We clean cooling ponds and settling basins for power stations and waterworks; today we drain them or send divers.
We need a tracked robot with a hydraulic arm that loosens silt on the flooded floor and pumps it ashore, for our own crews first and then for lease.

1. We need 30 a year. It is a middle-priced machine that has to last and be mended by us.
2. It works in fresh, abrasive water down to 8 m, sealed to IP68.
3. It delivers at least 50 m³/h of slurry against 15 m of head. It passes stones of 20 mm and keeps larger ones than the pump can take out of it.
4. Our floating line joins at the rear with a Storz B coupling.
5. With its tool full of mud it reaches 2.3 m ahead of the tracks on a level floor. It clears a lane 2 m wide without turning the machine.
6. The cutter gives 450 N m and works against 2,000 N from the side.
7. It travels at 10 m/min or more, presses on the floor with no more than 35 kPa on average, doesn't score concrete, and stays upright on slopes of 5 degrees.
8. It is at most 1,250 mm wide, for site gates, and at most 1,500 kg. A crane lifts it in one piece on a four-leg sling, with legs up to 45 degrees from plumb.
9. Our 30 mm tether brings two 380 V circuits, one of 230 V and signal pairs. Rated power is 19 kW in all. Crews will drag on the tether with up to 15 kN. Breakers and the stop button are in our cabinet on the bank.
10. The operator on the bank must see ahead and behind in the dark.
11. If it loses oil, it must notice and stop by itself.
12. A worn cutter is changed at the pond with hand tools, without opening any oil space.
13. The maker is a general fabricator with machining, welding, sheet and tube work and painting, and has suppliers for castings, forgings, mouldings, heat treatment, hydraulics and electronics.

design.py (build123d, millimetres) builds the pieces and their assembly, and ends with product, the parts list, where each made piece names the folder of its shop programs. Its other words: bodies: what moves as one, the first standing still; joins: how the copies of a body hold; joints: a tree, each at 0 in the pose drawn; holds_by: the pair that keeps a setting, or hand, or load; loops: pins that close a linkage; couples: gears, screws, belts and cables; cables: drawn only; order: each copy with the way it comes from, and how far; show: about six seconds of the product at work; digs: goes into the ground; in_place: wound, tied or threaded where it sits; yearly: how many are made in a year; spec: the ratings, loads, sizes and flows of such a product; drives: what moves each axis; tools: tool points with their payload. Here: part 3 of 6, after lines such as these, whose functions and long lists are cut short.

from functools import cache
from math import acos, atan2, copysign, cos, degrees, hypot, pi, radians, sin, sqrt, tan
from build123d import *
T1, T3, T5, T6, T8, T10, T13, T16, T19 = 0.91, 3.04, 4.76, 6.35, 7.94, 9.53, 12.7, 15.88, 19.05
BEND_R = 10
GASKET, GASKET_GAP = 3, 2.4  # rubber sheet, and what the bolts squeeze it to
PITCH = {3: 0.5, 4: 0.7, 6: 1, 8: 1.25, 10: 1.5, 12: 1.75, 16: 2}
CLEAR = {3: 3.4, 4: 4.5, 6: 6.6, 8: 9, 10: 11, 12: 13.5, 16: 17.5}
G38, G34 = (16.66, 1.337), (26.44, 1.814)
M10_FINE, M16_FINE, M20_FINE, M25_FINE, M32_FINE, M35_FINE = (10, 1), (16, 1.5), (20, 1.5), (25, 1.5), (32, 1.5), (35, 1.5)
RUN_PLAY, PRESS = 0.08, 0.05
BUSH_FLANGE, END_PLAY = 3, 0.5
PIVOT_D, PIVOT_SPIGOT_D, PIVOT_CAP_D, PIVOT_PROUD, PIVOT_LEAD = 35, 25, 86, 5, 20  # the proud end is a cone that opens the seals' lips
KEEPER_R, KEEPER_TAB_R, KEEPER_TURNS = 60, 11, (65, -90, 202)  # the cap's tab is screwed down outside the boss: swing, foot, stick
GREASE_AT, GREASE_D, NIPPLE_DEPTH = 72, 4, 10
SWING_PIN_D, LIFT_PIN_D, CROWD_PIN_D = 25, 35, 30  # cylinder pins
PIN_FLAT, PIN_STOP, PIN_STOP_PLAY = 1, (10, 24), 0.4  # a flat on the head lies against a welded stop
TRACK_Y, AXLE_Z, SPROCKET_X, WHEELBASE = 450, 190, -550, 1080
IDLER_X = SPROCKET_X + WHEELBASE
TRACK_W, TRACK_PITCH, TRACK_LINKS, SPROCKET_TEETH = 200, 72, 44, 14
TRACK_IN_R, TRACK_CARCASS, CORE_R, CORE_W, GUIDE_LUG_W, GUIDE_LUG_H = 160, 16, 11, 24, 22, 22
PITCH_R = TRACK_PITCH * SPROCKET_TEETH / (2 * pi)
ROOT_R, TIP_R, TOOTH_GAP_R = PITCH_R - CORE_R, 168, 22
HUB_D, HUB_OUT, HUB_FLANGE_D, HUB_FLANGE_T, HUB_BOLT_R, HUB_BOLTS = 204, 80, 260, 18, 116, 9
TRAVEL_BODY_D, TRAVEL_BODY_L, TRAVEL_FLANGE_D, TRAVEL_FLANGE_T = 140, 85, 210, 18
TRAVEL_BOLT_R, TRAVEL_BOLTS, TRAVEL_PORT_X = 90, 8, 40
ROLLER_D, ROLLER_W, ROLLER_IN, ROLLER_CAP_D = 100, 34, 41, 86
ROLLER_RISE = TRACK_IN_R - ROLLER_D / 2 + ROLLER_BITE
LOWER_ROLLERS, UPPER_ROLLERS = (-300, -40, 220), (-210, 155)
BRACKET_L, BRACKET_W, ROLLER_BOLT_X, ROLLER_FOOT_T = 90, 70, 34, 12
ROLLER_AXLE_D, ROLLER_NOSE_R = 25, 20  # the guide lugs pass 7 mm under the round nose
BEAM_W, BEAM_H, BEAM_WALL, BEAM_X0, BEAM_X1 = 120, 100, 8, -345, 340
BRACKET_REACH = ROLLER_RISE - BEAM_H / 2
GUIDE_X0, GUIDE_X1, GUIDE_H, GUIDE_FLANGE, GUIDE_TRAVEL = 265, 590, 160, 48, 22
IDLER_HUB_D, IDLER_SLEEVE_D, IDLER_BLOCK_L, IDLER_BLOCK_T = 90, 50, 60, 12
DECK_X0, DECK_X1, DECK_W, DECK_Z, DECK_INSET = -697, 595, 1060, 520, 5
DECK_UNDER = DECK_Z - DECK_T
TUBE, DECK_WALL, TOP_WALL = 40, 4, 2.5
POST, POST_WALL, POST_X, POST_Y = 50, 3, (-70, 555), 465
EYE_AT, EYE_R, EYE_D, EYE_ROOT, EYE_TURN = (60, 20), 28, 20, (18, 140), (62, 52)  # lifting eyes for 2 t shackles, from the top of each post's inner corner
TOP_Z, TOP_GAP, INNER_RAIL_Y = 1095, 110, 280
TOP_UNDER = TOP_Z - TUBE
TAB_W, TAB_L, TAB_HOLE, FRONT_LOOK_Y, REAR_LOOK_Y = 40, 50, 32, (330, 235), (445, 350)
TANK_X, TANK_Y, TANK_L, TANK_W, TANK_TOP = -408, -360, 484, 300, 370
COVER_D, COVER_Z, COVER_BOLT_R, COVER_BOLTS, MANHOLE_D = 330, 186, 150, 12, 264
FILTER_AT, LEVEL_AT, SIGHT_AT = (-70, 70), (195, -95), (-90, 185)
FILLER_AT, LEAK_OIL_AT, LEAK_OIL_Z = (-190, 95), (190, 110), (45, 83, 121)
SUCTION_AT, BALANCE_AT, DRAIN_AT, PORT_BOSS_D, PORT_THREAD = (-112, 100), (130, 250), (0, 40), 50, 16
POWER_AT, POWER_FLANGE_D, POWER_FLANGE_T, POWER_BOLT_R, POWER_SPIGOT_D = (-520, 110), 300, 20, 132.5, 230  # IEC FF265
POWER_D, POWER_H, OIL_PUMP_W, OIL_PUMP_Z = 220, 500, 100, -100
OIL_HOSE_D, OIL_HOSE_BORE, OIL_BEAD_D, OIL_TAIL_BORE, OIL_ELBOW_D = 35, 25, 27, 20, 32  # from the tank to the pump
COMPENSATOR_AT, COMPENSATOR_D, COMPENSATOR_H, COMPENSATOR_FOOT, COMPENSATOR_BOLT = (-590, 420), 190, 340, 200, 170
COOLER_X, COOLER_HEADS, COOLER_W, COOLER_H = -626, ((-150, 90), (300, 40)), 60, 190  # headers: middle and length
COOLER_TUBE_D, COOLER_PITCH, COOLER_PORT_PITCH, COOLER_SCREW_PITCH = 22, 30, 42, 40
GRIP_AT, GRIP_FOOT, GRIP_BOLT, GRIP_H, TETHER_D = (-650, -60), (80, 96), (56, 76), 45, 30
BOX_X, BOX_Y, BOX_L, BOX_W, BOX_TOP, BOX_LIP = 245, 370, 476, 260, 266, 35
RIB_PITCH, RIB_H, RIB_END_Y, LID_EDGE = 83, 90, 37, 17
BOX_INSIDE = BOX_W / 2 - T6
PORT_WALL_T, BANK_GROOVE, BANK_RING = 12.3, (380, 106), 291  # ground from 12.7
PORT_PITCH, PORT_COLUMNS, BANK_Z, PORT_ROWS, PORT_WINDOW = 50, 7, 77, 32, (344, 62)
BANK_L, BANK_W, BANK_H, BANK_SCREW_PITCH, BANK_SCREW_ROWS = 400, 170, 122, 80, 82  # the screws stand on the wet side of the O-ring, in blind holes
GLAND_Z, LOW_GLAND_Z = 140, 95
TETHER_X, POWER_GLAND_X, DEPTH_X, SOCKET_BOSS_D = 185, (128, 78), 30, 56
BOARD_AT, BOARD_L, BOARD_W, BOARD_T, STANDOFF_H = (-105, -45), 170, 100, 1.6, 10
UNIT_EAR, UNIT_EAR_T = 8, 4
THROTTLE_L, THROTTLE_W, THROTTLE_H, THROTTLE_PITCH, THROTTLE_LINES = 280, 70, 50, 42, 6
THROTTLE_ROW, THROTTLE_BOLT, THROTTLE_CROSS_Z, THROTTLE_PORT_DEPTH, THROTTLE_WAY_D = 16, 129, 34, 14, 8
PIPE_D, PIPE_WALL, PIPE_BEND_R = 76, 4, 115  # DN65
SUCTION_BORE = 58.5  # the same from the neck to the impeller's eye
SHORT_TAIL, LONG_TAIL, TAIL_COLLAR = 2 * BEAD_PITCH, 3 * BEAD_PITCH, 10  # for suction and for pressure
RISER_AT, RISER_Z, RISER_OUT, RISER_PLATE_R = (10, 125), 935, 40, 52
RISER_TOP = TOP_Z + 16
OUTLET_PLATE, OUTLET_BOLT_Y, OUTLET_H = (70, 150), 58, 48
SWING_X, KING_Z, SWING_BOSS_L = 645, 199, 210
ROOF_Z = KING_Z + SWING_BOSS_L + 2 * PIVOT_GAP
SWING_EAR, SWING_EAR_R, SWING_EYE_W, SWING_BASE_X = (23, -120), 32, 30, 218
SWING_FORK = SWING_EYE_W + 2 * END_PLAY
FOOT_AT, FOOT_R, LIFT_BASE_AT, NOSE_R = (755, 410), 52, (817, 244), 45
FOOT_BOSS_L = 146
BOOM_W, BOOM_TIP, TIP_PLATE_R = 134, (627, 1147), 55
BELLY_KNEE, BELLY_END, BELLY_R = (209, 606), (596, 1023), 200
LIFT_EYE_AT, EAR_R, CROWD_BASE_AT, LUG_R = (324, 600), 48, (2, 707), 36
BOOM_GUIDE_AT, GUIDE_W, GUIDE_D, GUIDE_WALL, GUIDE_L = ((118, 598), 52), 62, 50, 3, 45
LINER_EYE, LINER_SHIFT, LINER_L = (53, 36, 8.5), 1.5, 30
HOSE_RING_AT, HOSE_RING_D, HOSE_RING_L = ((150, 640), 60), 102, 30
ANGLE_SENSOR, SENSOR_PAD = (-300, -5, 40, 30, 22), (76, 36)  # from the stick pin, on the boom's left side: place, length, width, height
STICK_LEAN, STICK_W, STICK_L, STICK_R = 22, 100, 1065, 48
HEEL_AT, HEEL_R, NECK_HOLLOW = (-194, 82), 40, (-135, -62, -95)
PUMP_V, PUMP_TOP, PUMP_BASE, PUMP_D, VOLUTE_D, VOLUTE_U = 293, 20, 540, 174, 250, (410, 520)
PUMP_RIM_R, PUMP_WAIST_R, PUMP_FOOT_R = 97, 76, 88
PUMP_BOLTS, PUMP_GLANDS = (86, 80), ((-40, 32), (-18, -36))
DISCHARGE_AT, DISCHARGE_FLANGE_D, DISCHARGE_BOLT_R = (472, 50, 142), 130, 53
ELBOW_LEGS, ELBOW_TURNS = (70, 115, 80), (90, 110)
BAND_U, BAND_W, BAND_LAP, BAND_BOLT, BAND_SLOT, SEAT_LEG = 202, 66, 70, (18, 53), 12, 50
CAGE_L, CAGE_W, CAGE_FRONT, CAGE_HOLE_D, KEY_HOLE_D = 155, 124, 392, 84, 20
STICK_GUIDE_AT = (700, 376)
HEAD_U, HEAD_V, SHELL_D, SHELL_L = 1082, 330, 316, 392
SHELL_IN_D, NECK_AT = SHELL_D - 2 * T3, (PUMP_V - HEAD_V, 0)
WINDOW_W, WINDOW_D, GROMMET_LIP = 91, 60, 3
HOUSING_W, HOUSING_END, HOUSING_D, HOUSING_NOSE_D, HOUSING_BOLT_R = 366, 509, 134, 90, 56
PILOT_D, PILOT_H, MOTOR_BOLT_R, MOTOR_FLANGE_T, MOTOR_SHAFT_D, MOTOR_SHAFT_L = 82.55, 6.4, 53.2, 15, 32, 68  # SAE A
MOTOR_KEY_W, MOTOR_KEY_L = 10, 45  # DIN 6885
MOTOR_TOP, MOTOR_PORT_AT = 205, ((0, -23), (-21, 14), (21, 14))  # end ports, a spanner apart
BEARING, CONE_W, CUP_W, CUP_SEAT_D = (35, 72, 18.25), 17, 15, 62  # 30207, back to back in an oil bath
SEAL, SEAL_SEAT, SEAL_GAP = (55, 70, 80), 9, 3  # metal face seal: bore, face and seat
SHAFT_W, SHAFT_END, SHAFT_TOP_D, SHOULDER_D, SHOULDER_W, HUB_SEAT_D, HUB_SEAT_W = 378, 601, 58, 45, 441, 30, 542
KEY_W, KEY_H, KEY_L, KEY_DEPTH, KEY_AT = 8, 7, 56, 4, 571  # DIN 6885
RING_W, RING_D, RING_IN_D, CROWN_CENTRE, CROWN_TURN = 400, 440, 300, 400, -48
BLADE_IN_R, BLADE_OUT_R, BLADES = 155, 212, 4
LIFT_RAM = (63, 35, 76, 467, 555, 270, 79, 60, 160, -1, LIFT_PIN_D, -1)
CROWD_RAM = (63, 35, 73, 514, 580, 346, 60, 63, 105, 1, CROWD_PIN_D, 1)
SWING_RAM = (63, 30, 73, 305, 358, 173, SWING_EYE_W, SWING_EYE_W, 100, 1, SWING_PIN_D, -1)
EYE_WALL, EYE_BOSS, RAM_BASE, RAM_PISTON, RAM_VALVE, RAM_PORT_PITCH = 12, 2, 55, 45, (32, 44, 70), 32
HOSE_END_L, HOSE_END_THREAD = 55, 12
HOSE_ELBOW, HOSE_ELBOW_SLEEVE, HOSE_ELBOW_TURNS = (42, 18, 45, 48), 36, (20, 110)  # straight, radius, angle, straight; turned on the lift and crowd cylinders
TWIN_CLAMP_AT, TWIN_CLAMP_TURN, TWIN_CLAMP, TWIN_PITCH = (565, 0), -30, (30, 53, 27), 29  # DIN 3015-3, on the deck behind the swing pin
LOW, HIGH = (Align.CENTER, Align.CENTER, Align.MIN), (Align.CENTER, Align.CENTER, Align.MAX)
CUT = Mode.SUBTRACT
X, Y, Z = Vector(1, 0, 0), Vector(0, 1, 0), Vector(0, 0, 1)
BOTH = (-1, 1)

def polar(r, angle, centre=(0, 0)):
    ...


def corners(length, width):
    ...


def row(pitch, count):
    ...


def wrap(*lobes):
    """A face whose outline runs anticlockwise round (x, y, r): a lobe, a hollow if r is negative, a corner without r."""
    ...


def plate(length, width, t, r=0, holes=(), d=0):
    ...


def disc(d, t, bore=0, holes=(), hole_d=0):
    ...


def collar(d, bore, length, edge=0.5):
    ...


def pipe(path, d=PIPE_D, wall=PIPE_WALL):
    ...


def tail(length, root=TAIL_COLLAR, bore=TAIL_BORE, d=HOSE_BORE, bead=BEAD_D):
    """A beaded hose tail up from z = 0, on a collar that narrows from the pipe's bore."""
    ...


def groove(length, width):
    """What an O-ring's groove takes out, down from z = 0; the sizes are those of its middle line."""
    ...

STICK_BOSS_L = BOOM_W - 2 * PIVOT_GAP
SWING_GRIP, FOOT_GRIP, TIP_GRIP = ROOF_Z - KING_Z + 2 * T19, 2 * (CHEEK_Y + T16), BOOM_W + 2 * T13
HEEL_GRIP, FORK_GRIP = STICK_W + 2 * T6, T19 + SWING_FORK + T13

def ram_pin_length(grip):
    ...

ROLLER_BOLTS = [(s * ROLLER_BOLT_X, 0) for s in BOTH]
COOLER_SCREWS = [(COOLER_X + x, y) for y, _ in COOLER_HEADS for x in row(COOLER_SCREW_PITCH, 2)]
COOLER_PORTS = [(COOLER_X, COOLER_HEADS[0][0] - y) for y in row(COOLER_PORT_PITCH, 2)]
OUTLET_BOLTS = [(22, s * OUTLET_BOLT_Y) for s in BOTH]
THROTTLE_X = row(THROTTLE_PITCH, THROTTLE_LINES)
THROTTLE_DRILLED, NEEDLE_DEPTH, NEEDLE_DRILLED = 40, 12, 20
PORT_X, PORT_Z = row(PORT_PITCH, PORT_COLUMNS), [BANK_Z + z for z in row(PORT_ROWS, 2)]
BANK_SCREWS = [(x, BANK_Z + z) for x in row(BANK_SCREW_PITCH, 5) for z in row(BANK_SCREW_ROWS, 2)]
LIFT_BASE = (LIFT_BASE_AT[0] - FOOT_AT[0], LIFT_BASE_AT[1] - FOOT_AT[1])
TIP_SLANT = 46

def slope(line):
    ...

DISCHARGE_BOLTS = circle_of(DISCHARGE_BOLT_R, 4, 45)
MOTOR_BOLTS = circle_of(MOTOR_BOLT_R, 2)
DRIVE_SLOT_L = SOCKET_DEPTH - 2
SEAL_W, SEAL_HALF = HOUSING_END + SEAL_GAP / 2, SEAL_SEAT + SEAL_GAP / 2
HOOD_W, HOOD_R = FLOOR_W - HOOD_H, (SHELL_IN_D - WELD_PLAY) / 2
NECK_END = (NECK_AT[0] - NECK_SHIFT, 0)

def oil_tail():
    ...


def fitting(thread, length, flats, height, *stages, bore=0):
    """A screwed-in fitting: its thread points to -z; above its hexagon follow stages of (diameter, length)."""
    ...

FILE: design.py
@cache
def make_hose_elbow():
    path = elbow_path(*HOSE_ELBOW)
    with BuildPart() as piece:
        add(fitting(G38, HOSE_END_THREAD, 22, 24, bore=9))
        add(pipe(path, 12, 2.5))
        with Locations(end_of(path) * Pos(Z=-HOSE_ELBOW_SLEEVE)):
            add(disc(19, HOSE_ELBOW_SLEEVE, 7))
    return piece.part


@cache
def make_grease_nipple():
    return fitting(M10_FINE, 6, 11, 4, (4, 4), (6.5, 4), bore=2)


@cache
def make_needle_valve():
    """Drawn open; six millimetres further in, its stem fills the cross hole."""
    with BuildPart() as piece:
        add(fitting(M16_FINE, NEEDLE_DEPTH - 2, 22, 12, (8, 10), (26, 10)))
        stem = THROTTLE_W / 2 - THROTTLE_ROW - 2
        Cylinder(2.95, stem, align=HIGH)
        with Locations((0, 0, -stem)):
            Cone(1, 2.95, 10, align=HIGH)
    return piece.part


GLAND_L, GLAND_THREAD = 28, 9
CABLE_D, LEAD_D = 13, 8


@cache
def make_signal_gland():
    return fitting(M20_FINE, GLAND_THREAD, 24, 20, (20, GLAND_L - 20), bore=CABLE_D)


@cache
def make_lead_gland():
    return fitting(M20_FINE, GLAND_THREAD, 24, 20, (20, GLAND_L - 20), bore=LEAD_D)


@cache
def make_power_gland():
    return fitting(M25_FINE, GLAND_THREAD, 30, 20, (26, GLAND_L - 20), bore=CABLE_D)


SOCKET_THREAD, SOCKET_TOP, SOCKET_GRIP, PLUG_NOSE, PLUG_COLLAR = (42, 2), 40, 16, (34, 22), 4
PLUG_AXIS, PLUG_L = 75, 80


def make_tether_socket():
    with BuildPart() as piece:
        add(fitting(M32_FINE, 14, 46, 10, (SOCKET_THREAD[0], SOCKET_TOP - 10)))
        with Locations((0, 0, SOCKET_TOP)):
            Hole(PLUG_NOSE[0] / 2, PLUG_NOSE[1])
            with Locations((PLUG_NOSE[0] / 2, 0)):
                Box(4, 5, PLUG_NOSE[1], align=HIGH, mode=CUT)
    return piece.part


def make_tether_plug():
    """In its socket's frame; the cable leaves along x."""
    with BuildPart() as piece:
        with Locations((0, 0, SOCKET_TOP)):
            Cylinder(PLUG_NOSE[0] / 2 - 0.1, PLUG_AXIS - SOCKET_TOP, align=LOW)
            Cylinder(PLUG_NOSE[0] / 2 - 0.1, PLUG_NOSE[1] - 1, align=HIGH)
            Cylinder(SOCKET_THREAD[0] / 2 - 1.5, PLUG_COLLAR, align=LOW)
            with Locations((PLUG_NOSE[0] / 2, 0)):
                Box(3.6, 4.8, PLUG_NOSE[1] - 1, align=HIGH)
        with Locations((0, 0, PLUG_AXIS)):
            Cylinder(24, 42)
        fillet(piece.edges().sort_by(Axis.Z)[-1], 10)
        with Locations(Plane((0, 0, PLUG_AXIS), z_dir=X)):
            Cone(20, TETHER_D / 2 + 2, PLUG_L, align=LOW)
    return piece.part


def make_locking_sleeve():
    """Captive on the plug; it screws on to the socket and draws the plug's collar down."""
    with BuildPart() as piece:
        with Locations((0, 0, SOCKET_TOP - SOCKET_GRIP)):
            add(collar(52, PLUG_NOSE[0] + 0.4, SOCKET_GRIP + 2 * PLUG_COLLAR, 1))
            Cylinder(SOCKET_THREAD[0] / 2, SOCKET_GRIP + PLUG_COLLAR, align=LOW, mode=CUT)
    return piece.part


GRIP_L = 200


def make_tether_grip():
    """Holds the tether by its strength member; the bend restrictor points aft."""
    with BuildPart() as piece:
        add(plate(*GRIP_FOOT, T10, 8, corners(*GRIP_BOLT), CLEAR[10]))
        Box(GRIP_FOOT[0], 36, GRIP_H, align=LOW)
        with Locations(Plane((GRIP_FOOT[0] / 2, 0, GRIP_H), z_dir=-X)):
            Cylinder(25, GRIP_FOOT[0], align=LOW)
            Cone(25, TETHER_D / 2 + 3, GRIP_L, align=LOW)
            Cylinder(TETHER_D / 2, GRIP_L, align=LOW, mode=CUT)
    return piece.part


@cache
def make_vent_valve():
    return fitting(M20_FINE, GLAND_THREAD, 50, 8, (24, 14), (14, 26), (20, 8))


def make_depth_sensor():
    return fitting(M20_FINE, 14, 27, 10, (22, 14))


LOAD_SENSOR_L, RESERVE_SENSOR_D, RESERVE_SENSOR_H = 46, 30, 32


def make_load_sensor():
    return fitting(M10_FINE, 8, 19, 10, (19, LOAD_SENSOR_L - 10))


def make_reserve_sensor():
    """Follows the compensator's piston; its lead leaves to the side."""
    return fitting(M20_FINE, 14, 27, 10, (RESERVE_SENSOR_D, RESERVE_SENSOR_H - 10))


LUG_T, LUG_AT, LUG_H, PROBE_H = 1, 10, 14, 12


def make_earth_lug():
    with BuildPart() as piece:
        with BuildSketch():
            add(wrap((0, 0, 6), (LUG_AT, 0, 4)))
            Circle(3.2, mode=CUT)
        extrude(amount=LUG_T)
        with Locations((LUG_AT, 0)):
            Cylinder(3, LUG_H, align=LOW)
    return piece.part


@cache
def make_leak_probe():
    return disc(24, PROBE_H)


def make_drain_plug():
    return fitting(G34, PORT_THREAD, 32, 9)


def make_sight_glass():
    return fitting(G34, PORT_THREAD, 40, 10, (44, 14), (34, 4))


def make_level_switch():
    """The float hangs under the roof and reports air in the tank; the stem's tip takes the oil's temperature."""
    with BuildPart() as piece:
        add(fitting(G34, PORT_THREAD, 32, 10, (22, 14)))
        Cylinder(4, 150, align=HIGH)
        with Locations((0, 0, -PORT_THREAD - 6)):
            Cylinder(11, 26, align=HIGH)
    return piece.part


def make_filler_cap():
    return fitting(G34, PORT_THREAD, 32, 10, (36, 16))


def make_oil_plug():
    return fitting(M10_FINE, 8, 12, 6)


REDUCER_H = 10


def make_port_reducer():
    return fitting(G34, PORT_THREAD, 32, REDUCER_H, bore=G38[0])


LEAK_OIL_PORTS = [((0, 18, z), (0, 1, 0)) for z in LEAK_OIL_Z]


def make_leak_oil_manifold():
    with BuildPart() as piece:
        add(fitting(G34, PORT_THREAD, 36, 12))
        with Locations((0, 0, 12)):
            Box(30, 36, LEAK_OIL_Z[-1] + 4, align=LOW)
        with Locations(*(Plane(at, z_dir=way) for at, way in LEAK_OIL_PORTS)):
            Cylinder(G38[0] / 2, 16, align=HIGH, mode=CUT)
        with Locations((0, 0, LEAK_OIL_Z[-1])):
            Cylinder(7, LEAK_OIL_Z[-1] + PORT_THREAD, align=HIGH, mode=CUT)
    return piece.part


COMPENSATOR_PORT = (COMPENSATOR_D / 2 + 5, 0, 40), (1, 0, 0)


def make_compensator():
    """Its spring keeps the full tank 0.3 bar above the water. Rods take 0.7 L of its 6 L, and warming by 50 K 1.9 L."""
    with BuildPart() as piece:
        Cylinder(COMPENSATOR_D / 2, COMPENSATOR_H, align=LOW)
        fillet(piece.edges().sort_by(Axis.Z)[-1], 20)
        add(plate(COMPENSATOR_FOOT, COMPENSATOR_FOOT, T10, 12, corners(COMPENSATOR_BOLT, COMPENSATOR_BOLT), CLEAR[10]))
        with Locations((0, 0, COMPENSATOR_H / 2)):
            Cylinder(COMPENSATOR_D / 2 + 6, 16)
        with Locations(Plane(COMPENSATOR_PORT[0], z_dir=COMPENSATOR_PORT[1])):
            Cylinder(16, 20, align=HIGH)
            Cylinder(G38[0] / 2, 16, align=HIGH, mode=CUT)
        with Locations((0, 0, COMPENSATOR_H)):
            Hole(M20_FINE[0] / 2, 18)
    return piece.part


def make_oil_cooler():
    """Hangs under the deck, from z = 0 down; the oil goes out and back through twelve tubes."""
    with BuildPart() as piece:
        for y, length in COOLER_HEADS:
            with Locations((COOLER_X, y)):
                Box(COOLER_W, length, COOLER_H, align=HIGH)
        with BuildSketch(Plane.XZ.offset(-COOLER_HEADS[0][0])):
            with Locations((COOLER_X, -COOLER_H / 2)):
                with GridLocations(COOLER_PITCH, COOLER_PITCH, 2, 6):
                    Circle(COOLER_TUBE_D / 2)
        extrude(amount=COOLER_HEADS[0][0] - COOLER_HEADS[1][0])
        for d, holes in ((G38[0], COOLER_PORTS), (10, COOLER_SCREWS)):
            with Locations(*holes):
                Hole(d / 2, 16)
    return piece.part


FILTER_PORTS = [((0, 36, 42), (0, 1, 0))]


def make_return_filter():
    with BuildPart() as piece:
        add(fitting(G34, PORT_THREAD, 36, 14, (84, 6), (80, 76), (50, 14)))
        with Locations((0, 36, 22)):
            Box(40, 20, 74, align=(Align.CENTER, Align.MIN, Align.MIN), mode=CUT)
        with Locations(*(Plane(at, z_dir=way) for at, way in FILTER_PORTS)):
            Cylinder(G38[0] / 2, 16, align=HIGH, mode=CUT)
    return piece.part


SUCTION_DROP = -OIL_PUMP_Z
ELBOW_OIL_TAIL, PUMP_OIL_TAIL = Plane((0, OIL_ELBOW_D / 2, SUCTION_DROP), z_dir=Y).location, Plane((0, -OIL_PUMP_W / 2, OIL_PUMP_Z), z_dir=-Y).location


def make_suction_elbow():
    with BuildPart() as piece:
        add(fitting(G34, PORT_THREAD, 36, 12, (OIL_ELBOW_D, SUCTION_DROP + 4)))
        with Locations(ELBOW_OIL_TAIL):
            add(oil_tail())
            Cylinder(OIL_HOSE_BORE / 2, OIL_ELBOW_D / 2, align=HIGH)
            Cylinder(OIL_TAIL_BORE / 2, OIL_ELBOW_D / 2, align=HIGH, mode=CUT)
        with Locations((0, 0, SUCTION_DROP + 12)):
            Cylinder(OIL_TAIL_BORE / 2 + 0.5, SUCTION_DROP + 12 + PORT_THREAD, align=HIGH, mode=CUT)
    return piece.part


POWER_PORT = (OIL_PUMP_W / 2, 0, OIL_PUMP_Z), (1, 0, 0)
POWER_CABLE = (POWER_D / 2 + 50, 0, POWER_H - 70)


def make_power_unit():
    with BuildPart() as piece:
        Cylinder(POWER_D / 2, POWER_H, align=LOW)
        fillet(piece.edges().sort_by(Axis.Z)[-1], 25)
        Cylinder(POWER_FLANGE_D / 2, POWER_FLANGE_T, align=LOW)
        with Locations((0, 0, 70), (0, 0, POWER_H - 130)):
            Cylinder(POWER_D / 2 + 8, 16, align=LOW)
        with Locations((0, 0, 86)):
            with PolarLocations(POWER_D / 2, 20, 9):
                Box(16, 5, POWER_H - 216, align=LOW)
        with Locations(Plane(POWER_CABLE, z_dir=X)):
            Cylinder(12, 70, align=HIGH)
            with Locations((0, 0, -GLAND_L)):
                Cylinder(20, 40, align=HIGH)
            Hole(CABLE_D / 2, GLAND_L)
        Cylinder(POWER_SPIGOT_D / 2, 4, align=HIGH)
        Cylinder(65, 45, align=HIGH)
        with BuildSketch():
            RectangleRounded(OIL_PUMP_W, OIL_PUMP_W, 20)
        extrude(amount=OIL_PUMP_Z - 50)
        with Locations(PUMP_OIL_TAIL):
            add(oil_tail())
            Cylinder(OIL_TAIL_BORE / 2, 30, align=HIGH, mode=CUT)
        with Locations(Plane(POWER_PORT[0], z_dir=POWER_PORT[1])):
            Cylinder(G38[0] / 2, 16, align=HIGH, mode=CUT)
        with PolarLocations(POWER_BOLT_R, 4, 45):
            Cylinder(7.25, POWER_FLANGE_T, align=LOW, mode=CUT)
    return piece.part


BANK_FACE, BANK_TOP = BOX_INSIDE, BANK_Z + BANK_H / 2
VALVE_TOP, BANK_SEAT = BANK_TOP + 75, Plane((0, BANK_FACE, BANK_Z), x_dir=X, z_dir=Y).location


def make_valve_bank():
    with BuildPart() as piece:
        with Locations((0, BANK_FACE, BANK_Z)):
            Box(BANK_L, BANK_W, BANK_H, align=(Align.CENTER, Align.MAX, Align.CENTER))
        with Locations(*((x, -5, BANK_TOP) for x in PORT_X[1:])):
            Box(46, 72, 50, align=LOW)
            with Locations((0, 0, 50)):
                Box(40, 90, VALVE_TOP - BANK_TOP - 50, align=LOW)
            with Locations((0, 0, 26)):
                Cylinder(22, 200, rotation=(90, 0, 0))
        with Locations((PORT_X[0], 40, BANK_TOP)):
            Cylinder(15, 60, align=LOW)
        for d, holes in ((G38[0], [(x, z) for x in PORT_X for z in PORT_Z]), (8, BANK_SCREWS)):
            with Locations(*(Plane((x, BANK_FACE, z), z_dir=Y) for x, z in holes)):
                Cylinder(d / 2, 16, align=HIGH, mode=CUT)
        with Locations(BANK_SEAT):
            add(groove(*BANK_GROOVE), mode=CUT)
    return piece.part


def tray_unit(x, y, length, width, height):
    with BuildPart() as piece:
        Box(length, width, height, align=LOW)
        Box(length + 4 * UNIT_EAR - 2, 20, UNIT_EAR_T, align=LOW)
        with Locations(*((s * (length / 2 + UNIT_EAR), 0) for s in BOTH)):
            Hole(CLEAR[4] / 2)
    return piece.part


@cache
def make_standoff():
    with BuildPart() as piece:
        add(fitting((3, PITCH[3]), 6, 5.5, STANDOFF_H))
        with Locations((0, 0, STANDOFF_H)):
            Hole(1.5, 7)
    return piece.part


LOOK_DROP, LOOK_BACK, LOOK_TILT = 92, 50, 22
LOOK_AXIS = Pos(Z=-LOOK_DROP) * Rot(Y=90 + LOOK_TILT) * Pos(Z=-LOOK_BACK)


def hung_unit(d, length):
    """A round housing that looks down along +x and hangs under one M10 screw."""
    with BuildPart() as piece:
        Cylinder(13, LOOK_DROP, align=HIGH)
        with Locations(LOOK_AXIS):
            Cylinder(d / 2, length, align=LOW)
            with Locations((0, 0, length)):
                Cylinder(d / 2 + 4, 14, align=HIGH)
                Cylinder(d / 2 - 6, 3, align=HIGH, mode=CUT)
        Hole(5, 18)
    return piece.part


@cache
def make_camera():
    return hung_unit(56, 120)


@cache
def make_lamp():
    return hung_unit(80, 100)


@cache
def make_lashing_ring():
    with BuildPart() as piece:
        with BuildSketch():
            RectangleRounded(54, 32, 6)
        extrude(amount=6)
        with Locations((0, 0, 12)):
            Cylinder(11.5, 26, rotation=(0, 90, 0))
        with Locations((0, -30, 14)):
            Torus(31, 6.5)
    return piece.part


def track_spot(s):
    """The place at s along the track's pitch line, from the sprocket's top; its y points outward."""
    turn = pi * PITCH_R
    for length, centre, start, straight in ((WHEELBASE, 0, 0, True), (turn, WHEELBASE, 0, False), (WHEELBASE, WHEELBASE, 180, True), (2 * turn, 0, 180, False)):
        if s <= length:
            return Pos(centre, 0) * (Rot(Z=start) * Pos(s, 0) if straight else Rot(Z=start - degrees(s / PITCH_R)))
        s -= length


@cache
def make_track():
    def band(r):
        return wrap((0, 0, r), (WHEELBASE, 0, r))

    links = [track_spot(TRACK_PITCH * k) for k in range(TRACK_LINKS)]
    between = [track_spot(TRACK_PITCH * (k + 0.4)) for k in range(TRACK_LINKS)]
    tread = wrap((-24, 3), (30, 3), (30, 48), (22, 58), (22, TRACK_W / 2), (-30, TRACK_W / 2), (-30, 58), (-24, 48))
    lug = wrap((-16, TRACK_IN_R + 4), (-8, TRACK_IN_R - GUIDE_LUG_H), (8, TRACK_IN_R - GUIDE_LUG_H), (16, TRACK_IN_R + 4))
    with BuildPart() as piece:
        extrude(band(TRACK_IN_R + TRACK_CARCASS), TRACK_W / 2, both=True)
        block = Solid.extrude(Plane.XZ.offset(-TRACK_IN_R - 10) * tread, Y * 25)
        add([at * block for at in links] + [at * Rot(Y=180) * block for at in between])
        extrude(band(AXLE_Z), TRACK_W, both=True, mode=Mode.INTERSECT)
        extrude(band(TRACK_IN_R), TRACK_W, both=True, mode=CUT)
        extrude(band(TIP_R + 2), CORE_W / 2, both=True, mode=CUT)
        core = Solid.make_cylinder(CORE_R, CORE_W, Plane((0, PITCH_R, -CORE_W / 2)))
        horn = Solid.extrude(lug, Z * GUIDE_LUG_W)
        add([at * part for at in links for part in (core, Pos(Z=CORE_W / 2) * horn, Pos(Z=-CORE_W / 2 - GUIDE_LUG_W) * horn)])
    return piece.part


ROLLER_FOOT = T16 - BRACKET_REACH


@cache
def make_roller_body():
    """Along z, with y toward the track."""
    with BuildPart() as piece:
        with BuildSketch():
            add(wrap((ROLLER_NOSE_R, ROLLER_FOOT), (0, 0, ROLLER_NOSE_R), (-ROLLER_NOSE_R, ROLLER_FOOT)))
            Circle(ROLLER_AXLE_D / 2, mode=CUT)
        extrude(amount=ROLLER_IN - END_PLAY, both=True)
        with Locations(Plane((0, ROLLER_FOOT, 0), x_dir=X, z_dir=Y)):
            add(plate(BRACKET_L, BRACKET_W, ROLLER_FOOT_T, 5, ROLLER_BOLTS, CLEAR[12]))
    return piece.part


@cache
def make_roller_wheel():
    """Both wheels and their axle."""
    with BuildPart() as piece:
        Cylinder(ROLLER_D / 2, 2 * (ROLLER_IN + ROLLER_W))
        Cylinder(ROLLER_D / 2, 2 * ROLLER_IN, mode=CUT)
        chamfer(piece.edges().filter_by(GeomType.CIRCLE), 2)
        Cylinder((ROLLER_AXLE_D - RUN_PLAY) / 2, 2 * ROLLER_IN)
        with Locations(*((0, 0, s * (ROLLER_IN + ROLLER_W)) for s in BOTH)):
            Cylinder(ROLLER_CAP_D / 2, 2, mode=CUT)
    return piece.part


IDLER_BLOCK_IN = BEAM_W / 2 - END_PLAY - IDLER_BLOCK_T


@cache
def make_idler():
    with BuildPart() as piece:
        Cylinder(ROOT_R, T19)
        Cylinder(IDLER_HUB_D / 2, 2 * (IDLER_BLOCK_IN - END_PLAY))
        Hole((IDLER_SLEEVE_D + RUN_PLAY) / 2)
    return piece.part


@cache
def make_idler_hub():
    """The idler's standing part: a sleeve between two blocks that slide in the guides and can't turn there."""
    with BuildPart() as piece:
        with BuildSketch(Plane.YZ):
            RectangleRounded(GUIDE_H - 2 * (T6 + END_PLAY), BEAM_W - 2 * END_PLAY, BEND_R + 1)
            Rectangle(GUIDE_H, 2 * IDLER_BLOCK_IN, mode=CUT)
        extrude(amount=IDLER_BLOCK_L / 2, both=True)
        Cylinder(IDLER_SLEEVE_D / 2, 2 * IDLER_BLOCK_IN)
        Hole(PIVOT_D / 2)
    return piece.part


TRAVEL_FACE = -BEAM_W / 2
TRAVEL_PORTS = [((k * TRAVEL_PORT_X, 0, TRAVEL_FACE - TRAVEL_BODY_L), (0, 0, -1)) for k in (-1, 1, 0)]  # two working lines and the case drain

@cache
def make_travel_motor():
    with BuildPart() as piece:
        with Locations((0, 0, TRAVEL_FACE)):
            Cylinder(TRAVEL_BODY_D / 2, TRAVEL_BODY_L, align=HIGH)
            Cylinder(TRAVEL_FLANGE_D / 2, TRAVEL_FLANGE_T, align=LOW)
            Cylinder(55, 120, align=LOW)
            with PolarLocations(TRAVEL_BOLT_R, TRAVEL_BOLTS):
                Cylinder(6, TRAVEL_FLANGE_T, align=LOW, mode=CUT)
        chamfer(piece.edges().sort_by(Axis.Z)[0], 4)
        with Locations(*(at for at, _ in TRAVEL_PORTS)):
            Cylinder(G38[0] / 2, 16, align=LOW, mode=CUT)
    return piece.part


@cache
def make_travel_hub():
    with BuildPart() as piece:
        inner = TRAVEL_FACE + TRAVEL_FLANGE_T + END_PLAY
        with Locations((0, 0, inner)):
            Cylinder(HUB_D / 2, HUB_OUT - inner, align=LOW)
        fillet(piece.edges().sort_by(Axis.Z)[-1], 4)
        with Locations((0, 0, -T19 / 2)):
            Cylinder(HUB_FLANGE_D / 2, HUB_FLANGE_T, align=HIGH)
            with PolarLocations(HUB_BOLT_R, HUB_BOLTS):
                Cylinder(5, HUB_FLANGE_T, align=HIGH, mode=CUT)
        with Locations((0, 0, TRAVEL_FACE)):
            Cylinder(55.05, 120.5, align=LOW, mode=CUT)
        with Locations(*((*polar(70, a), HUB_OUT) for a in (135, -25, -55))):
            Cylinder(9, 3, align=LOW)
            with Locations((0, 0, 3)):
                Hole(4, 4)
    return piece.part


def ram_ports(size):
    barrel, valve, side = size[2], size[8], size[9]
    return [((side * (barrel + RAM_VALVE[0]) / 2, RAM_VALVE[1] / 2, valve + s * RAM_PORT_PITCH / 2), (0, 1, 0)) for s in BOTH]


LOAD_PORT = (LIFT_RAM[9] * (LIFT_RAM[2] + RAM_VALVE[0]) / 2, -RAM_VALVE[1] / 2, LIFT_RAM[8] + RAM_PORT_PITCH / 2), (0, -1, 0)  # on the piston's side of the holding valve


def eye_nipple(size):
    return (size[11] * (size[10] / 2 + EYE_WALL + EYE_BOSS), 0, 0), (size[11], 0, 0)


def ram_eye(size, width):
    """With its bronze bush and wipers, and a boss for a grease nipple."""
    at, way = eye_nipple(size)
    with BuildPart() as piece:
        Cylinder(size[10] / 2 + EYE_WALL, width, rotation=(90, 0, 0))
        with Locations(Plane(at, z_dir=way)):
            Cylinder(8, EYE_WALL, align=HIGH)
            Cylinder(M10_FINE[0] / 2, 8, align=HIGH, mode=CUT)
            Cylinder(GREASE_D / 2, 2 * EYE_WALL, align=HIGH, mode=CUT)
    return piece.part


def ram_barrel(size):
    """Along z from its base pin, which lies along y; with the holding valve and the line to the rod end."""
    bore, rod, barrel, end, _, stroke, eye, _, valve, side, pin, _ = size
    with BuildPart() as piece:
        add(ram_eye(size, eye))
        Box(36, min(eye, 44), RAM_BASE, align=LOW)
        with Locations((0, 0, RAM_BASE - 14)):
            Cylinder(barrel / 2, end - RAM_BASE + 14, align=LOW)
        with Locations((0, 0, end)):
            Cylinder(barrel / 2 + 2, 26, align=HIGH)
            Cylinder(rod / 2 + 0.05, end - RAM_BASE, align=HIGH, mode=CUT)
        with Locations((side * (barrel / 2 + RAM_VALVE[0] / 2 - 2), 0, valve)):
            Box(RAM_VALVE[0] + 4, *RAM_VALVE[1:])
        with Locations((side * (barrel / 2 + 4), -12, valve)):
            Cylinder(6, end - valve - 50, align=LOW)
        with Locations((side * (barrel / 2 + 2), -12, end - 45)):
            Box(20, 20, 22)
        with Locations((0, 0, RAM_BASE)):
            Cylinder(bore / 2, stroke + RAM_PISTON, align=LOW, mode=CUT)
        Cylinder(pin / 2, eye, rotation=(90, 0, 0), mode=CUT)
        with Locations(*(Plane(at, z_dir=way) for at, way in ram_ports(size))):
            Cylinder(G38[0] / 2, 16, align=HIGH, mode=CUT)
    return piece.part


def make_lift_barrel():
    with BuildPart() as piece:
        add(ram_barrel(LIFT_RAM))
        with Locations(Plane(LOAD_PORT[0], z_dir=LOAD_PORT[1])):
            Hole(M10_FINE[0] / 2, 11)
    return piece.part


def ram_rod(size):
    """From its eye back along -z to the piston."""
    bore, rod, _, _, closed, _, _, eye, _, _, pin, _ = size
    with BuildPart() as piece:
        add(ram_eye(size, eye))
        Cylinder(rod / 2, closed - RAM_BASE, align=HIGH)
        with Locations((0, 0, RAM_BASE - closed)):
            Cylinder(bore / 2 - 0.05, RAM_PISTON, align=LOW)
        Cylinder(pin / 2, eye, rotation=(90, 0, 0), mode=CUT)
    return piece.part


PUMP_OUTLET = Plane((DISCHARGE_AT[1], -DISCHARGE_AT[2], DISCHARGE_AT[0]), x_dir=-X, z_dir=-Y)
PUMP_GLAND_TOP = PUMP_TOP - 12


def make_slurry_pump():
    """Along the stick, measured from the stick pin; x points away from the stick."""
    with BuildPart() as piece:
        with BuildSketch(Plane.XZ):
            r, rim, waist, volute = PUMP_D / 2, PUMP_RIM_R, PUMP_WAIST_R, VOLUTE_D / 2
            add(wrap((0, PUMP_TOP), (56, PUMP_TOP + 14, 14), (r - 6, 56), (rim, 58), (rim, 100), (r, 106), (r, 286), (rim, 290), (rim, 312), (waist, 320),
                     (waist, 378),
                     (rim + 10, 384), (rim + 10, 402), (volute - 30, VOLUTE_U[0] + 30, 30), (volute - 30, VOLUTE_U[1] - 30, 30), (PUMP_FOOT_R, VOLUTE_U[1] + 2),
                     (PUMP_FOOT_R, PUMP_BASE), (0, PUMP_BASE)))
        revolve(axis=Axis.Z)
        with Locations((0, 0, PUMP_BASE)):
            add(tail(SHORT_TAIL, 0, SUCTION_BORE))
        for u, length, lug_r in ((46, 62, rim - 4), (280, 36, rim - 2), (372, 44, rim + 6)):
            with Locations((0, 0, u)):
                with PolarLocations(lug_r, 4, 45):
                    Cylinder(14, length, align=LOW)
                    Cylinder(7, 8, align=HIGH)
        with Locations((0, 0, 312)):
            with PolarLocations(waist + 6, 4):
                Box(26, 12, 76, align=LOW)
        with Locations(*((x, y, PUMP_GLAND_TOP) for x, y in PUMP_GLANDS)):
            Cylinder(13, 30, align=LOW)
        with Locations(PUMP_OUTLET):
            Cylinder(DISCHARGE_FLANGE_D / 2, 16, align=HIGH)
            Cylinder(44, DISCHARGE_AT[2], align=HIGH)
            Cylinder(31, DISCHARGE_AT[2], align=HIGH, mode=CUT)
            with Locations(*DISCHARGE_BOLTS):
                Hole(5, 16)
        with BuildSketch(Plane.XZ):
            add(wrap((0, 70), (17.55, 70), (17.55, 110), (46, 110), (46, 280), (17.55, 280), (17.55, 432), (volute - 30, 452, 20), (volute - 30, 480, 20),
                     (SUCTION_BORE / 2, 500), (SUCTION_BORE / 2, PUMP_BASE), (0, PUMP_BASE)))
        revolve(axis=Axis.Z, mode=CUT)
        with Locations(*((x, y, PUMP_BASE) for x, y in corners(*PUMP_BOLTS))):
            Hole(5, 18)
    return piece.part


def make_pump_rotor():
    with BuildPart() as piece:
        with Locations((0, 0, 70.5)):
            Cylinder(17.5, 385, align=LOW)
        with Locations((0, 0, 110.5)):
            Cylinder(45.5, 169, align=LOW)
        with Locations((0, 0, 435)):
            Cylinder(82, 8, align=LOW)
            with PolarLocations(48, 4):
                Box(62, 8, 36, rotation=(0, 0, 35), align=LOW)
    return piece.part


def camlock(length):
    """Cam coupling DN65 with two levers; it is welded on at z = 0."""
    with BuildPart() as piece:
        Cylinder(PIPE_D / 2, length, align=LOW)
        with Locations((0, 0, 14)):
            Cylinder(46, 40, align=LOW)
            with PolarLocations(50, 2, 90):
                Box(14, 18, 22, align=LOW)
            with PolarLocations(57, 2, 90):
                Box(7, 11, 56, align=LOW)
        Hole(PIPE_D / 2 - PIPE_WALL)
    return piece.part


CAMLOCK_L, CAMLOCK_BEND = 66, (60, 60, 60, TAIL_COLLAR)  # straight, radius, angle, straight
STORZ_BEND = (8, 46, 90, TAIL_COLLAR)


def make_head_coupling():
    with BuildPart() as piece:
        add(camlock(CAMLOCK_L))
        add(disc(PIPE_D, 6, SUCTION_BORE))
        with Locations((0, 0, CAMLOCK_L)):
            add(tail(SHORT_TAIL, bore=SUCTION_BORE))
    return piece.part


def elbow_path(straight, r, angle, last):
    spots = [Vector(r - r * cos(radians(a)), 0, straight + r * sin(radians(a))) for a in (0, angle / 2, angle)]
    heading = Vector(sin(radians(angle)), 0, cos(radians(angle)))
    return Wire([Edge.make_line((0, 0, 0), spots[0]), Edge.make_three_point_arc(*spots), Edge.make_line(spots[2], spots[2] + heading * last)])


def end_of(path):
    return Plane(path @ 1, z_dir=path % 1).location


def tailed_bend(bend):
    with BuildPart() as piece:
        add(pipe(elbow_path(*bend)))
        with Locations(end_of(elbow_path(*bend)) * Pos(Z=TAIL_COLLAR)):
            add(tail(LONG_TAIL))
    return piece.part


def make_riser_coupling():
    with BuildPart() as piece:
        add(tailed_bend(CAMLOCK_BEND))
        add(camlock(CAMLOCK_BEND[0] - 4))
    return piece.part


def make_riser_elbow():
    return tailed_bend(STORZ_BEND)


OUTLET_L = 36


def make_outlet_coupling():
    with BuildPart() as piece:
        add(plate(OUTLET_PLATE[0] - 4, OUTLET_PLATE[1] - 4, 6, 6, OUTLET_BOLTS, CLEAR[8]))
        Box(40, 50, OUTLET_H, align=LOW)
        with Locations(Plane((-40, 0, OUTLET_H), z_dir=X)):
            Cylinder(PIPE_D / 2, 40 + OUTLET_L, align=LOW)
            Cylinder(47, 30, align=LOW)
            with PolarLocations(42, 2):
                Box(10, 24, 12, align=HIGH)
            Cylinder(PIPE_D / 2 - PIPE_WALL, 40 + OUTLET_L, align=LOW, mode=CUT)
        with Locations(Plane((OUTLET_L, 0, OUTLET_H), z_dir=X)):
            add(tail(LONG_TAIL))
    return piece.part


MOTOR_PORTS = [((x, y, MOTOR_TOP), (0, 0, -1)) for x, y in MOTOR_PORT_AT]


def make_cutter_motor():
    with BuildPart() as piece:
        with BuildSketch(Plane.XY.offset(MOTOR_TOP)):
            RectangleRounded(84, 96, 22)
        extrude(amount=HOUSING_W - MOTOR_TOP)
        with BuildSketch(Plane.XY.offset(HOUSING_W)):
            add(wrap((MOTOR_BOLT_R, 0, 13), (0, 2, 48), (-MOTOR_BOLT_R, 0, 13), (0, -2, 48)))
            with Locations(*MOTOR_BOLTS):
                Circle(CLEAR[12] / 2, mode=CUT)
        extrude(amount=-MOTOR_FLANGE_T)
        with Locations((0, 0, HOUSING_W)):
            Cylinder(PILOT_D / 2 - 0.03, PILOT_H, align=LOW)
        with Locations((0, 0, HOUSING_W + PILOT_H)):
            Hole(MOTOR_SHAFT_D / 2 + 0.03, 90)
        with Locations((0, 0, HOUSING_W - 20)):
            Cylinder(22.5, 50, align=HIGH, mode=CUT)
        with Locations(*(Plane(at, z_dir=way) for at, way in MOTOR_PORTS)):
            Cylinder(G38[0] / 2, 16, align=HIGH, mode=CUT)
    return piece.part


def make_cutter_motor_shaft():
    with BuildPart() as piece:
        with Locations((0, 0, HOUSING_W + MOTOR_SHAFT_L)):
            Cylinder(MOTOR_SHAFT_D / 2 - 0.02, MOTOR_SHAFT_L + 80, align=HIGH)
        with Locations((0, 0, HOUSING_W - 20.2)):
            Cylinder(22.3, 49.6, align=HIGH)
        with BuildSketch(Plane.YZ):
            with Locations((0, SHAFT_W + DRIVE_SLOT_L - 3 - MOTOR_KEY_L / 2)):
                SlotOverall(MOTOR_KEY_L, MOTOR_KEY_W - 0.02, 90)
        extrude(amount=MOTOR_SHAFT_D / 2 + 3)
    return piece.part


def raceway(z):
    """The radius over the rollers, from the cone's wide face."""
    return 33 - z / 4


@cache
def make_bearing_cone():
    with BuildPart() as piece:
        with BuildSketch(Plane.XZ):
            bore, end = BEARING[0] / 2, CONE_W - 1
            Polygon((bore, 0), (25, 0), (25, 2), (raceway(2), 2), (raceway(end), end), (23, end), (23, CONE_W), (bore, CONE_W), align=None)
        revolve(axis=Axis.Z)
    return piece.part


@cache
def make_bearing_cup():
    with BuildPart() as piece:
        with BuildSketch(Plane.XZ):
            front, back = BEARING[2] - CUP_W, BEARING[2]
            Polygon((raceway(front) + 0.02, front), (BEARING[1] / 2, front), (BEARING[1] / 2, back), (raceway(back) + 0.02, back), align=None)
        revolve(axis=Axis.Z)
    return piece.part


@cache
def make_hose_clamp_sleeve():
    with BuildPart() as piece:
        with BuildSketch(Plane.YZ):
            RectangleRounded(GUIDE_W - 2 * GUIDE_WALL, GUIDE_D - 2 * GUIDE_WALL, GUIDE_WALL)
            with Locations((0, LINER_SHIFT)):
                RectangleRounded(*LINER_EYE, mode=CUT)
        extrude(amount=LINER_L / 2, both=True)
    return piece.part


def make_hose_grommet():
    with BuildPart() as piece:
        for grow, lips in ((0, [(SHELL_D, SHELL_IN_D)]), (2 * GROMMET_LIP, [(SHELL_D + 4, SHELL_D), (SHELL_IN_D, SHELL_IN_D - 4)])):
            with BuildSketch(Plane.XZ, mode=Mode.PRIVATE) as eye:
                with Locations((0, WINDOW_W)):
                    Circle((WINDOW_D + grow) / 2)
                    Circle(WINDOW_D / 2 - GROMMET_LIP, mode=CUT)
            tunnel = extrude(eye.sketch, -SHELL_D, mode=Mode.PRIVATE)
            add([tunnel & disc(outside, SHELL_L, inside) for outside, inside in lips])
    return piece.part


SEAL_LIP, SEAL_WALL, SEAL_SQUEEZE = 2.5, 3, 0.9


@cache
def make_face_seal():
    """One of a pair of iron rings that run on each other, with its lapped face at z = 0."""
    with BuildPart() as piece:
        add(disc(SEAL[1], SEAL_LIP, SEAL[0]))
        add(disc(SEAL[0] + 2 * SEAL_WALL, SEAL_HALF - 2, SEAL[0]))
    return piece.part


@cache
def make_face_seal_ring():
    """The rubber cone that presses an iron ring on to its mate and seals it in its seat."""
    with BuildPart() as piece:
        with BuildSketch(Plane.XZ):
            inner, outer, back = SEAL[0] / 2 + SEAL_WALL, SEAL[2] / 2 + SEAL_SQUEEZE, SEAL_HALF + SEAL_SQUEEZE
            Polygon((inner, SEAL_LIP), (inner + 4, SEAL_LIP), (outer, back - 4), (outer, back), (outer - 4, back), (inner, SEAL_LIP + 4), align=None)
        revolve(axis=Axis.Z)
    return piece.part


def make_hub_key():
    with BuildPart() as piece:
        with BuildSketch():
            SlotOverall(KEY_L, KEY_W)
        extrude(amount=KEY_H)
    return piece.part


# Where each copy sits

FLIP = Rot(X=180)


def on(point, z, x=None):
    return Plane(point, x_dir=x, z_dir=z).location


def spot(frame, x=0, y=0, z=0):
    return (frame * Pos(x, y, z)).position


def axis_of(frame, way=Z):
    return spot(frame, *way) - frame.position


def pair(frame, inner, t):
    """Two plates, right then left, with their inner faces that far from the middle."""
    return [frame * Pos(Z=inner), frame * Pos(Z=-inner - t)]


def ends(frames, half):
    """Facing out at both ends of each frame's z axis."""
    return [frame * turn * Pos(Z=half) for frame in frames for turn in (Rot(), FLIP)]


def over(frame, points, z=0):
    return [frame * Pos(x, y, z) for x, y in points]


def ports(frame, listed):
    return [frame * on(at, way) for at, way in listed]


def side(s, x, z=AXLE_Z):
    """On a track's middle plane, z pointing outboard."""
    return on((x, s * TRACK_Y, z), s * Y, X)


def ram(base, eye, pin):
    """The frames of a cylinder's barrel and rod."""
    return [on(at, eye - base, pin.cross(eye - base)) for at in (base, eye)]


SPROCKETS, IDLERS = [side(s, SPROCKET_X) for s in BOTH], [side(s, IDLER_X) for s in BOTH]
ROLLERS = [on((x, s * TRACK_Y, AXLE_Z + up * ROLLER_RISE), s * Y, -s * up * X) for s in BOTH for up, xs in ((-1, LOWER_ROLLERS), (1, UPPER_ROLLERS)) for x in xs]
ROLLER_PADS = [roller * on((0, -BRACKET_REACH, 0), Y, X) for roller in ROLLERS]
GUIDES = [on((0, s * TRACK_Y + k * BEAM_W / 2, AXLE_Z), X, -k * Z) for s in BOTH for k in (s, -s)]
KING = Pos(SWING_X, 0, 0)
SWING_BOSS = KING * Pos(Z=(KING_Z + ROOF_Z) / 2)
BOOM = on((FOOT_AT[0], 0, FOOT_AT[1]), -Y, X)
TIP = BOOM * Pos(*BOOM_TIP) * Rot(Z=TIP_SLANT)
BELLY = BOOM * Pos(*BELLY_KNEE) * Rot(Z=slope((BELLY_END, BELLY_KNEE)))
STICK = BOOM * Pos(*BOOM_TIP) * Rot(Z=STICK_LEAN - 90)
PUMP, HEAD = STICK * on((0, PUMP_V, 0), X, Y), STICK * on((HEAD_U, HEAD_V, 0), X, Y)
BAND = PUMP * Pos(Z=BAND_U) * Rot(Z=-90)
DISCHARGE = PUMP * PUMP_OUTLET.location
ELBOW = DISCHARGE * Pos(Z=GASKET_GAP) * Rot(Z=90 - ELBOW_TURNS[1])
CROWN = HEAD * Rot(Z=CROWN_TURN)
BLADE_AT = [CROWN * Rot(Z=360 * k / BLADES) * Pos(Z=CROWN_CENTRE) * Rot(X=90) * Pos(Z=-T13 / 2) for k in range(BLADES)]
TANK = Pos(TANK_X, TANK_Y, DECK_Z)
TANK_ALONG, COVER = TANK * on((0, 0, 0), X, Y), TANK * on((0, -TANK_W / 2, COVER_Z), -Y, X)
FILTER, LEVEL, FILLER = over(TANK, (FILTER_AT, LEVEL_AT, FILLER_AT), TANK_TOP)
POWER, COMPENSATOR, GRIP = over(Pos(), (POWER_AT, COMPENSATOR_AT, GRIP_AT), DECK_Z)
VALVE_BOX, ELECTRIC_BOX = BOXES = [Pos(BOX_X, -BOX_Y, DECK_Z), Pos(BOX_X, BOX_Y, DECK_Z) * Rot(Z=180)]
INBOARD_WALL = on((0, BOX_W / 2, 0), -Y, X)
PORT_WALL_Y = BOX_INSIDE + PORT_WALL_T
PORT_WALL = VALVE_BOX * on((0, PORT_WALL_Y, 0), -Y, X)
OUTER_RIBS = [((x, -BOX_W / 2), -Y) for x in row(RIB_PITCH, 6)] + [((s * BOX_L / 2, k * RIB_END_Y), s * X) for s in BOTH for k in BOTH]
RIBS = [(box, *rib) for box in BOXES for rib in OUTER_RIBS] + [(ELECTRIC_BOX, (x, BOX_W / 2), Y) for x in row(RIB_PITCH, 6)]
THROTTLE = on((POST_X[0], 0, TOP_UNDER - THROTTLE_H), -Z, Y)
RISER = on((*RISER_AT, RISER_TOP), -Z, X)
RISER_COUPLING = on((RISER_AT[0] + PIPE_BEND_R + RISER_OUT, RISER_AT[1], RISER_Z), X, -Z)
RISER_ELBOW = Pos(*RISER_AT, RISER_TOP) * Rot(Z=165)
OUTLET = Pos(DECK_X0 + OUTLET_PLATE[0] / 2, 0, TOP_Z)
TABS = [Pos(DECK_X1 - TUBE, y, TOP_UNDER + 8) * Rot(Z=180) for y in FRONT_LOOK_Y] + [Pos(DECK_X0 + TUBE, y, TOP_UNDER + 8) for y in REAR_LOOK_Y]
LOOKS = [tab * Pos(TAB_HOLE, 0) * Rot(Z=180) for tab in TABS]
BOOM_GUIDE = BOOM * Pos(*BOOM_GUIDE_AT[0], BOOM_W / 2 + T13 + GUIDE_D / 2) * Rot(Z=BOOM_GUIDE_AT[1])
ANGLE_PAD = TIP * Pos(*ANGLE_SENSOR[:2], -BOOM_W / 2) * FLIP
CLAMP = Pos(*TWIN_CLAMP_AT, DECK_Z) * Rot(Z=TWIN_CLAMP_TURN)
NECK_SOCKET = HEAD * Pos(*NECK_END, HOOD_W - T3) * FLIP
STICK_GUIDE = STICK * Pos(*STICK_GUIDE_AT, (CAGE_W + GUIDE_D) / 2)
HOSE_RING = BOOM * Pos(*HOSE_RING_AT[0], -(BOOM_W + HOSE_RING_D) / 2 - T13) * Rot(Z=HOSE_RING_AT[1]) * Rot(Y=90)

# The six cylinder pins, each at its middle: swing, lift and crowd, base before rod
FORK_Z = KING_Z - T19 + FORK_GRIP / 2
RAM_PINS = [Pos(SWING_BASE_X, SWING_EAR[1], FORK_Z), KING * Pos(*SWING_EAR, FORK_Z), BOOM * Pos(*LIFT_BASE), BOOM * Pos(*LIFT_EYE_AT), BOOM * Pos(*CROWD_BASE_AT),
            STICK * Pos(*HEEL_AT)]
RAM_GRIPS = [FORK_GRIP, FORK_GRIP, FOOT_GRIP, TIP_GRIP, HEEL_GRIP, HEEL_GRIP]
PIN_HEADS = [pin * turn * Pos(Z=grip / 2) for pin, turn, grip in zip(RAM_PINS, [Rot()] * 2 + [FLIP] * 4, RAM_GRIPS)]
PIN_TAILS = [head * Pos(Z=-ram_pin_length(grip)) * FLIP for head, grip in zip(PIN_HEADS, RAM_GRIPS)]
PIN_STOPS = [head * Pos(d / 2 + PIN_FLAT + PIN_STOP_PLAY + PIN_STOP[0] / 2, 0) for head, d in zip(PIN_HEADS, [SWING_PIN_D] * 2 + [LIFT_PIN_D] * 2 + [CROWD_PIN_D] * 2)]
SWING_CYLINDER = ram(*(spot(pin, z=KING_Z + SWING_FORK / 2 - FORK_Z) for pin in RAM_PINS[:2]), Z)
LIFT_CYLINDER, CROWD_CYLINDER = (ram(RAM_PINS[k].position, RAM_PINS[k + 1].position, -Y) for k in (2, 4))
CYLINDERS = ((SWING_CYLINDER, SWING_RAM), (LIFT_CYLINDER, LIFT_RAM), (CROWD_CYLINDER, CROWD_RAM))
PIVOT_HEADS = [frame * Pos(Z=z) * Rot(Z=turn) for frame, z, turn in zip((KING, BOOM, TIP), (ROOF_Z + T19, FOOT_GRIP / 2, TIP_GRIP / 2), KEEPER_TURNS)]
BOSSES = [(SWING_BOSS, SWING_BOSS_L), (BOOM, FOOT_BOSS_L), (STICK, STICK_BOSS_L)]


def across(middle, slant, _):
    """A baffle in the frame of its boom or stick."""
    return Pos(*middle) * Rot(Z=slant) * Rot(X=90) * Pos(Z=-T5 / 2)


def squeezed(frame):
    """A gasket on that face."""
    return frame * Pos(Z=(GASKET_GAP - GASKET) / 2)


def tail_end(frame, path):
    """The tip of the hose tail at the end of a bent pipe."""
    return frame * end_of(path) * Pos(Z=TAIL_COLLAR + LONG_TAIL)


def eye_at(x, y):
    """On the inner corner of that post, x toward the hook."""
    inward, r = Vector(copysign(1, sum(POST_X) / 2 - x), copysign(1, -y)), 2 * POST_WALL
    turn = radians(EYE_TURN[POST_X.index(x)])
    way = Vector(inward.X * cos(turn), inward.Y * sin(turn))
    return on(Vector(x, y, TOP_UNDER - T5) + inward * (POST / 2 - r) + way * r, way.cross(Z), way) * Pos(Z=-T13 / 2)


def on_wall(box, at, y=BOX_W / 2):
    return box * on((at[0], y, at[1]), Y)


BALANCE = TANK * on((BALANCE_AT[0], TANK_W / 2, BALANCE_AT[1]), Y)
SUCTION, LEAK_OIL = (TANK * Pos(*at) * Rot(Y=180) for at in (SUCTION_AT, LEAK_OIL_AT))
SOCKET = ELECTRIC_BOX * on((TETHER_X, BOX_W / 2, GLAND_Z), Y, X)

# Hose ends, in pairs
BANK_ENDS = [on_wall(VALVE_BOX, (x, z), BANK_FACE) for x in PORT_X for z in PORT_Z]
THROTTLE_IN, THROTTLE_OUT = (over(THROTTLE, [(x, s * THROTTLE_ROW) for x in THROTTLE_X]) for s in (1, -1))
TRAVEL_ENDS, TRAVEL_DRAINS = ([end for frame in SPROCKETS for end in ports(frame, listed)] for listed in (TRAVEL_PORTS[:2], TRAVEL_PORTS[2:]))
SWING_ENDS, *ARM_PORTS = ([frames[0] * on(at, way, X) for at, way in ram_ports(size)] for frames, size in CYLINDERS)
LIFT_ENDS, CROWD_ENDS = ([port * Rot(Z=turn) for port in listed] for listed, turn in zip(ARM_PORTS, HOSE_ELBOW_TURNS))
CUTTER_ENDS, FILTER_ENDS, PUMP_ENDS = ports(HEAD, MOTOR_PORTS), ports(FILTER, FILTER_PORTS), ports(POWER, [POWER_PORT])
COOLER_ENDS, LEAK_OIL_ENDS = over(Pos(), COOLER_PORTS, DECK_UNDER), ports(LEAK_OIL, LEAK_OIL_PORTS)
BALANCE_ENDS = [BALANCE * Pos(Z=REDUCER_H), *ports(COMPENSATOR, [COMPENSATOR_PORT])]
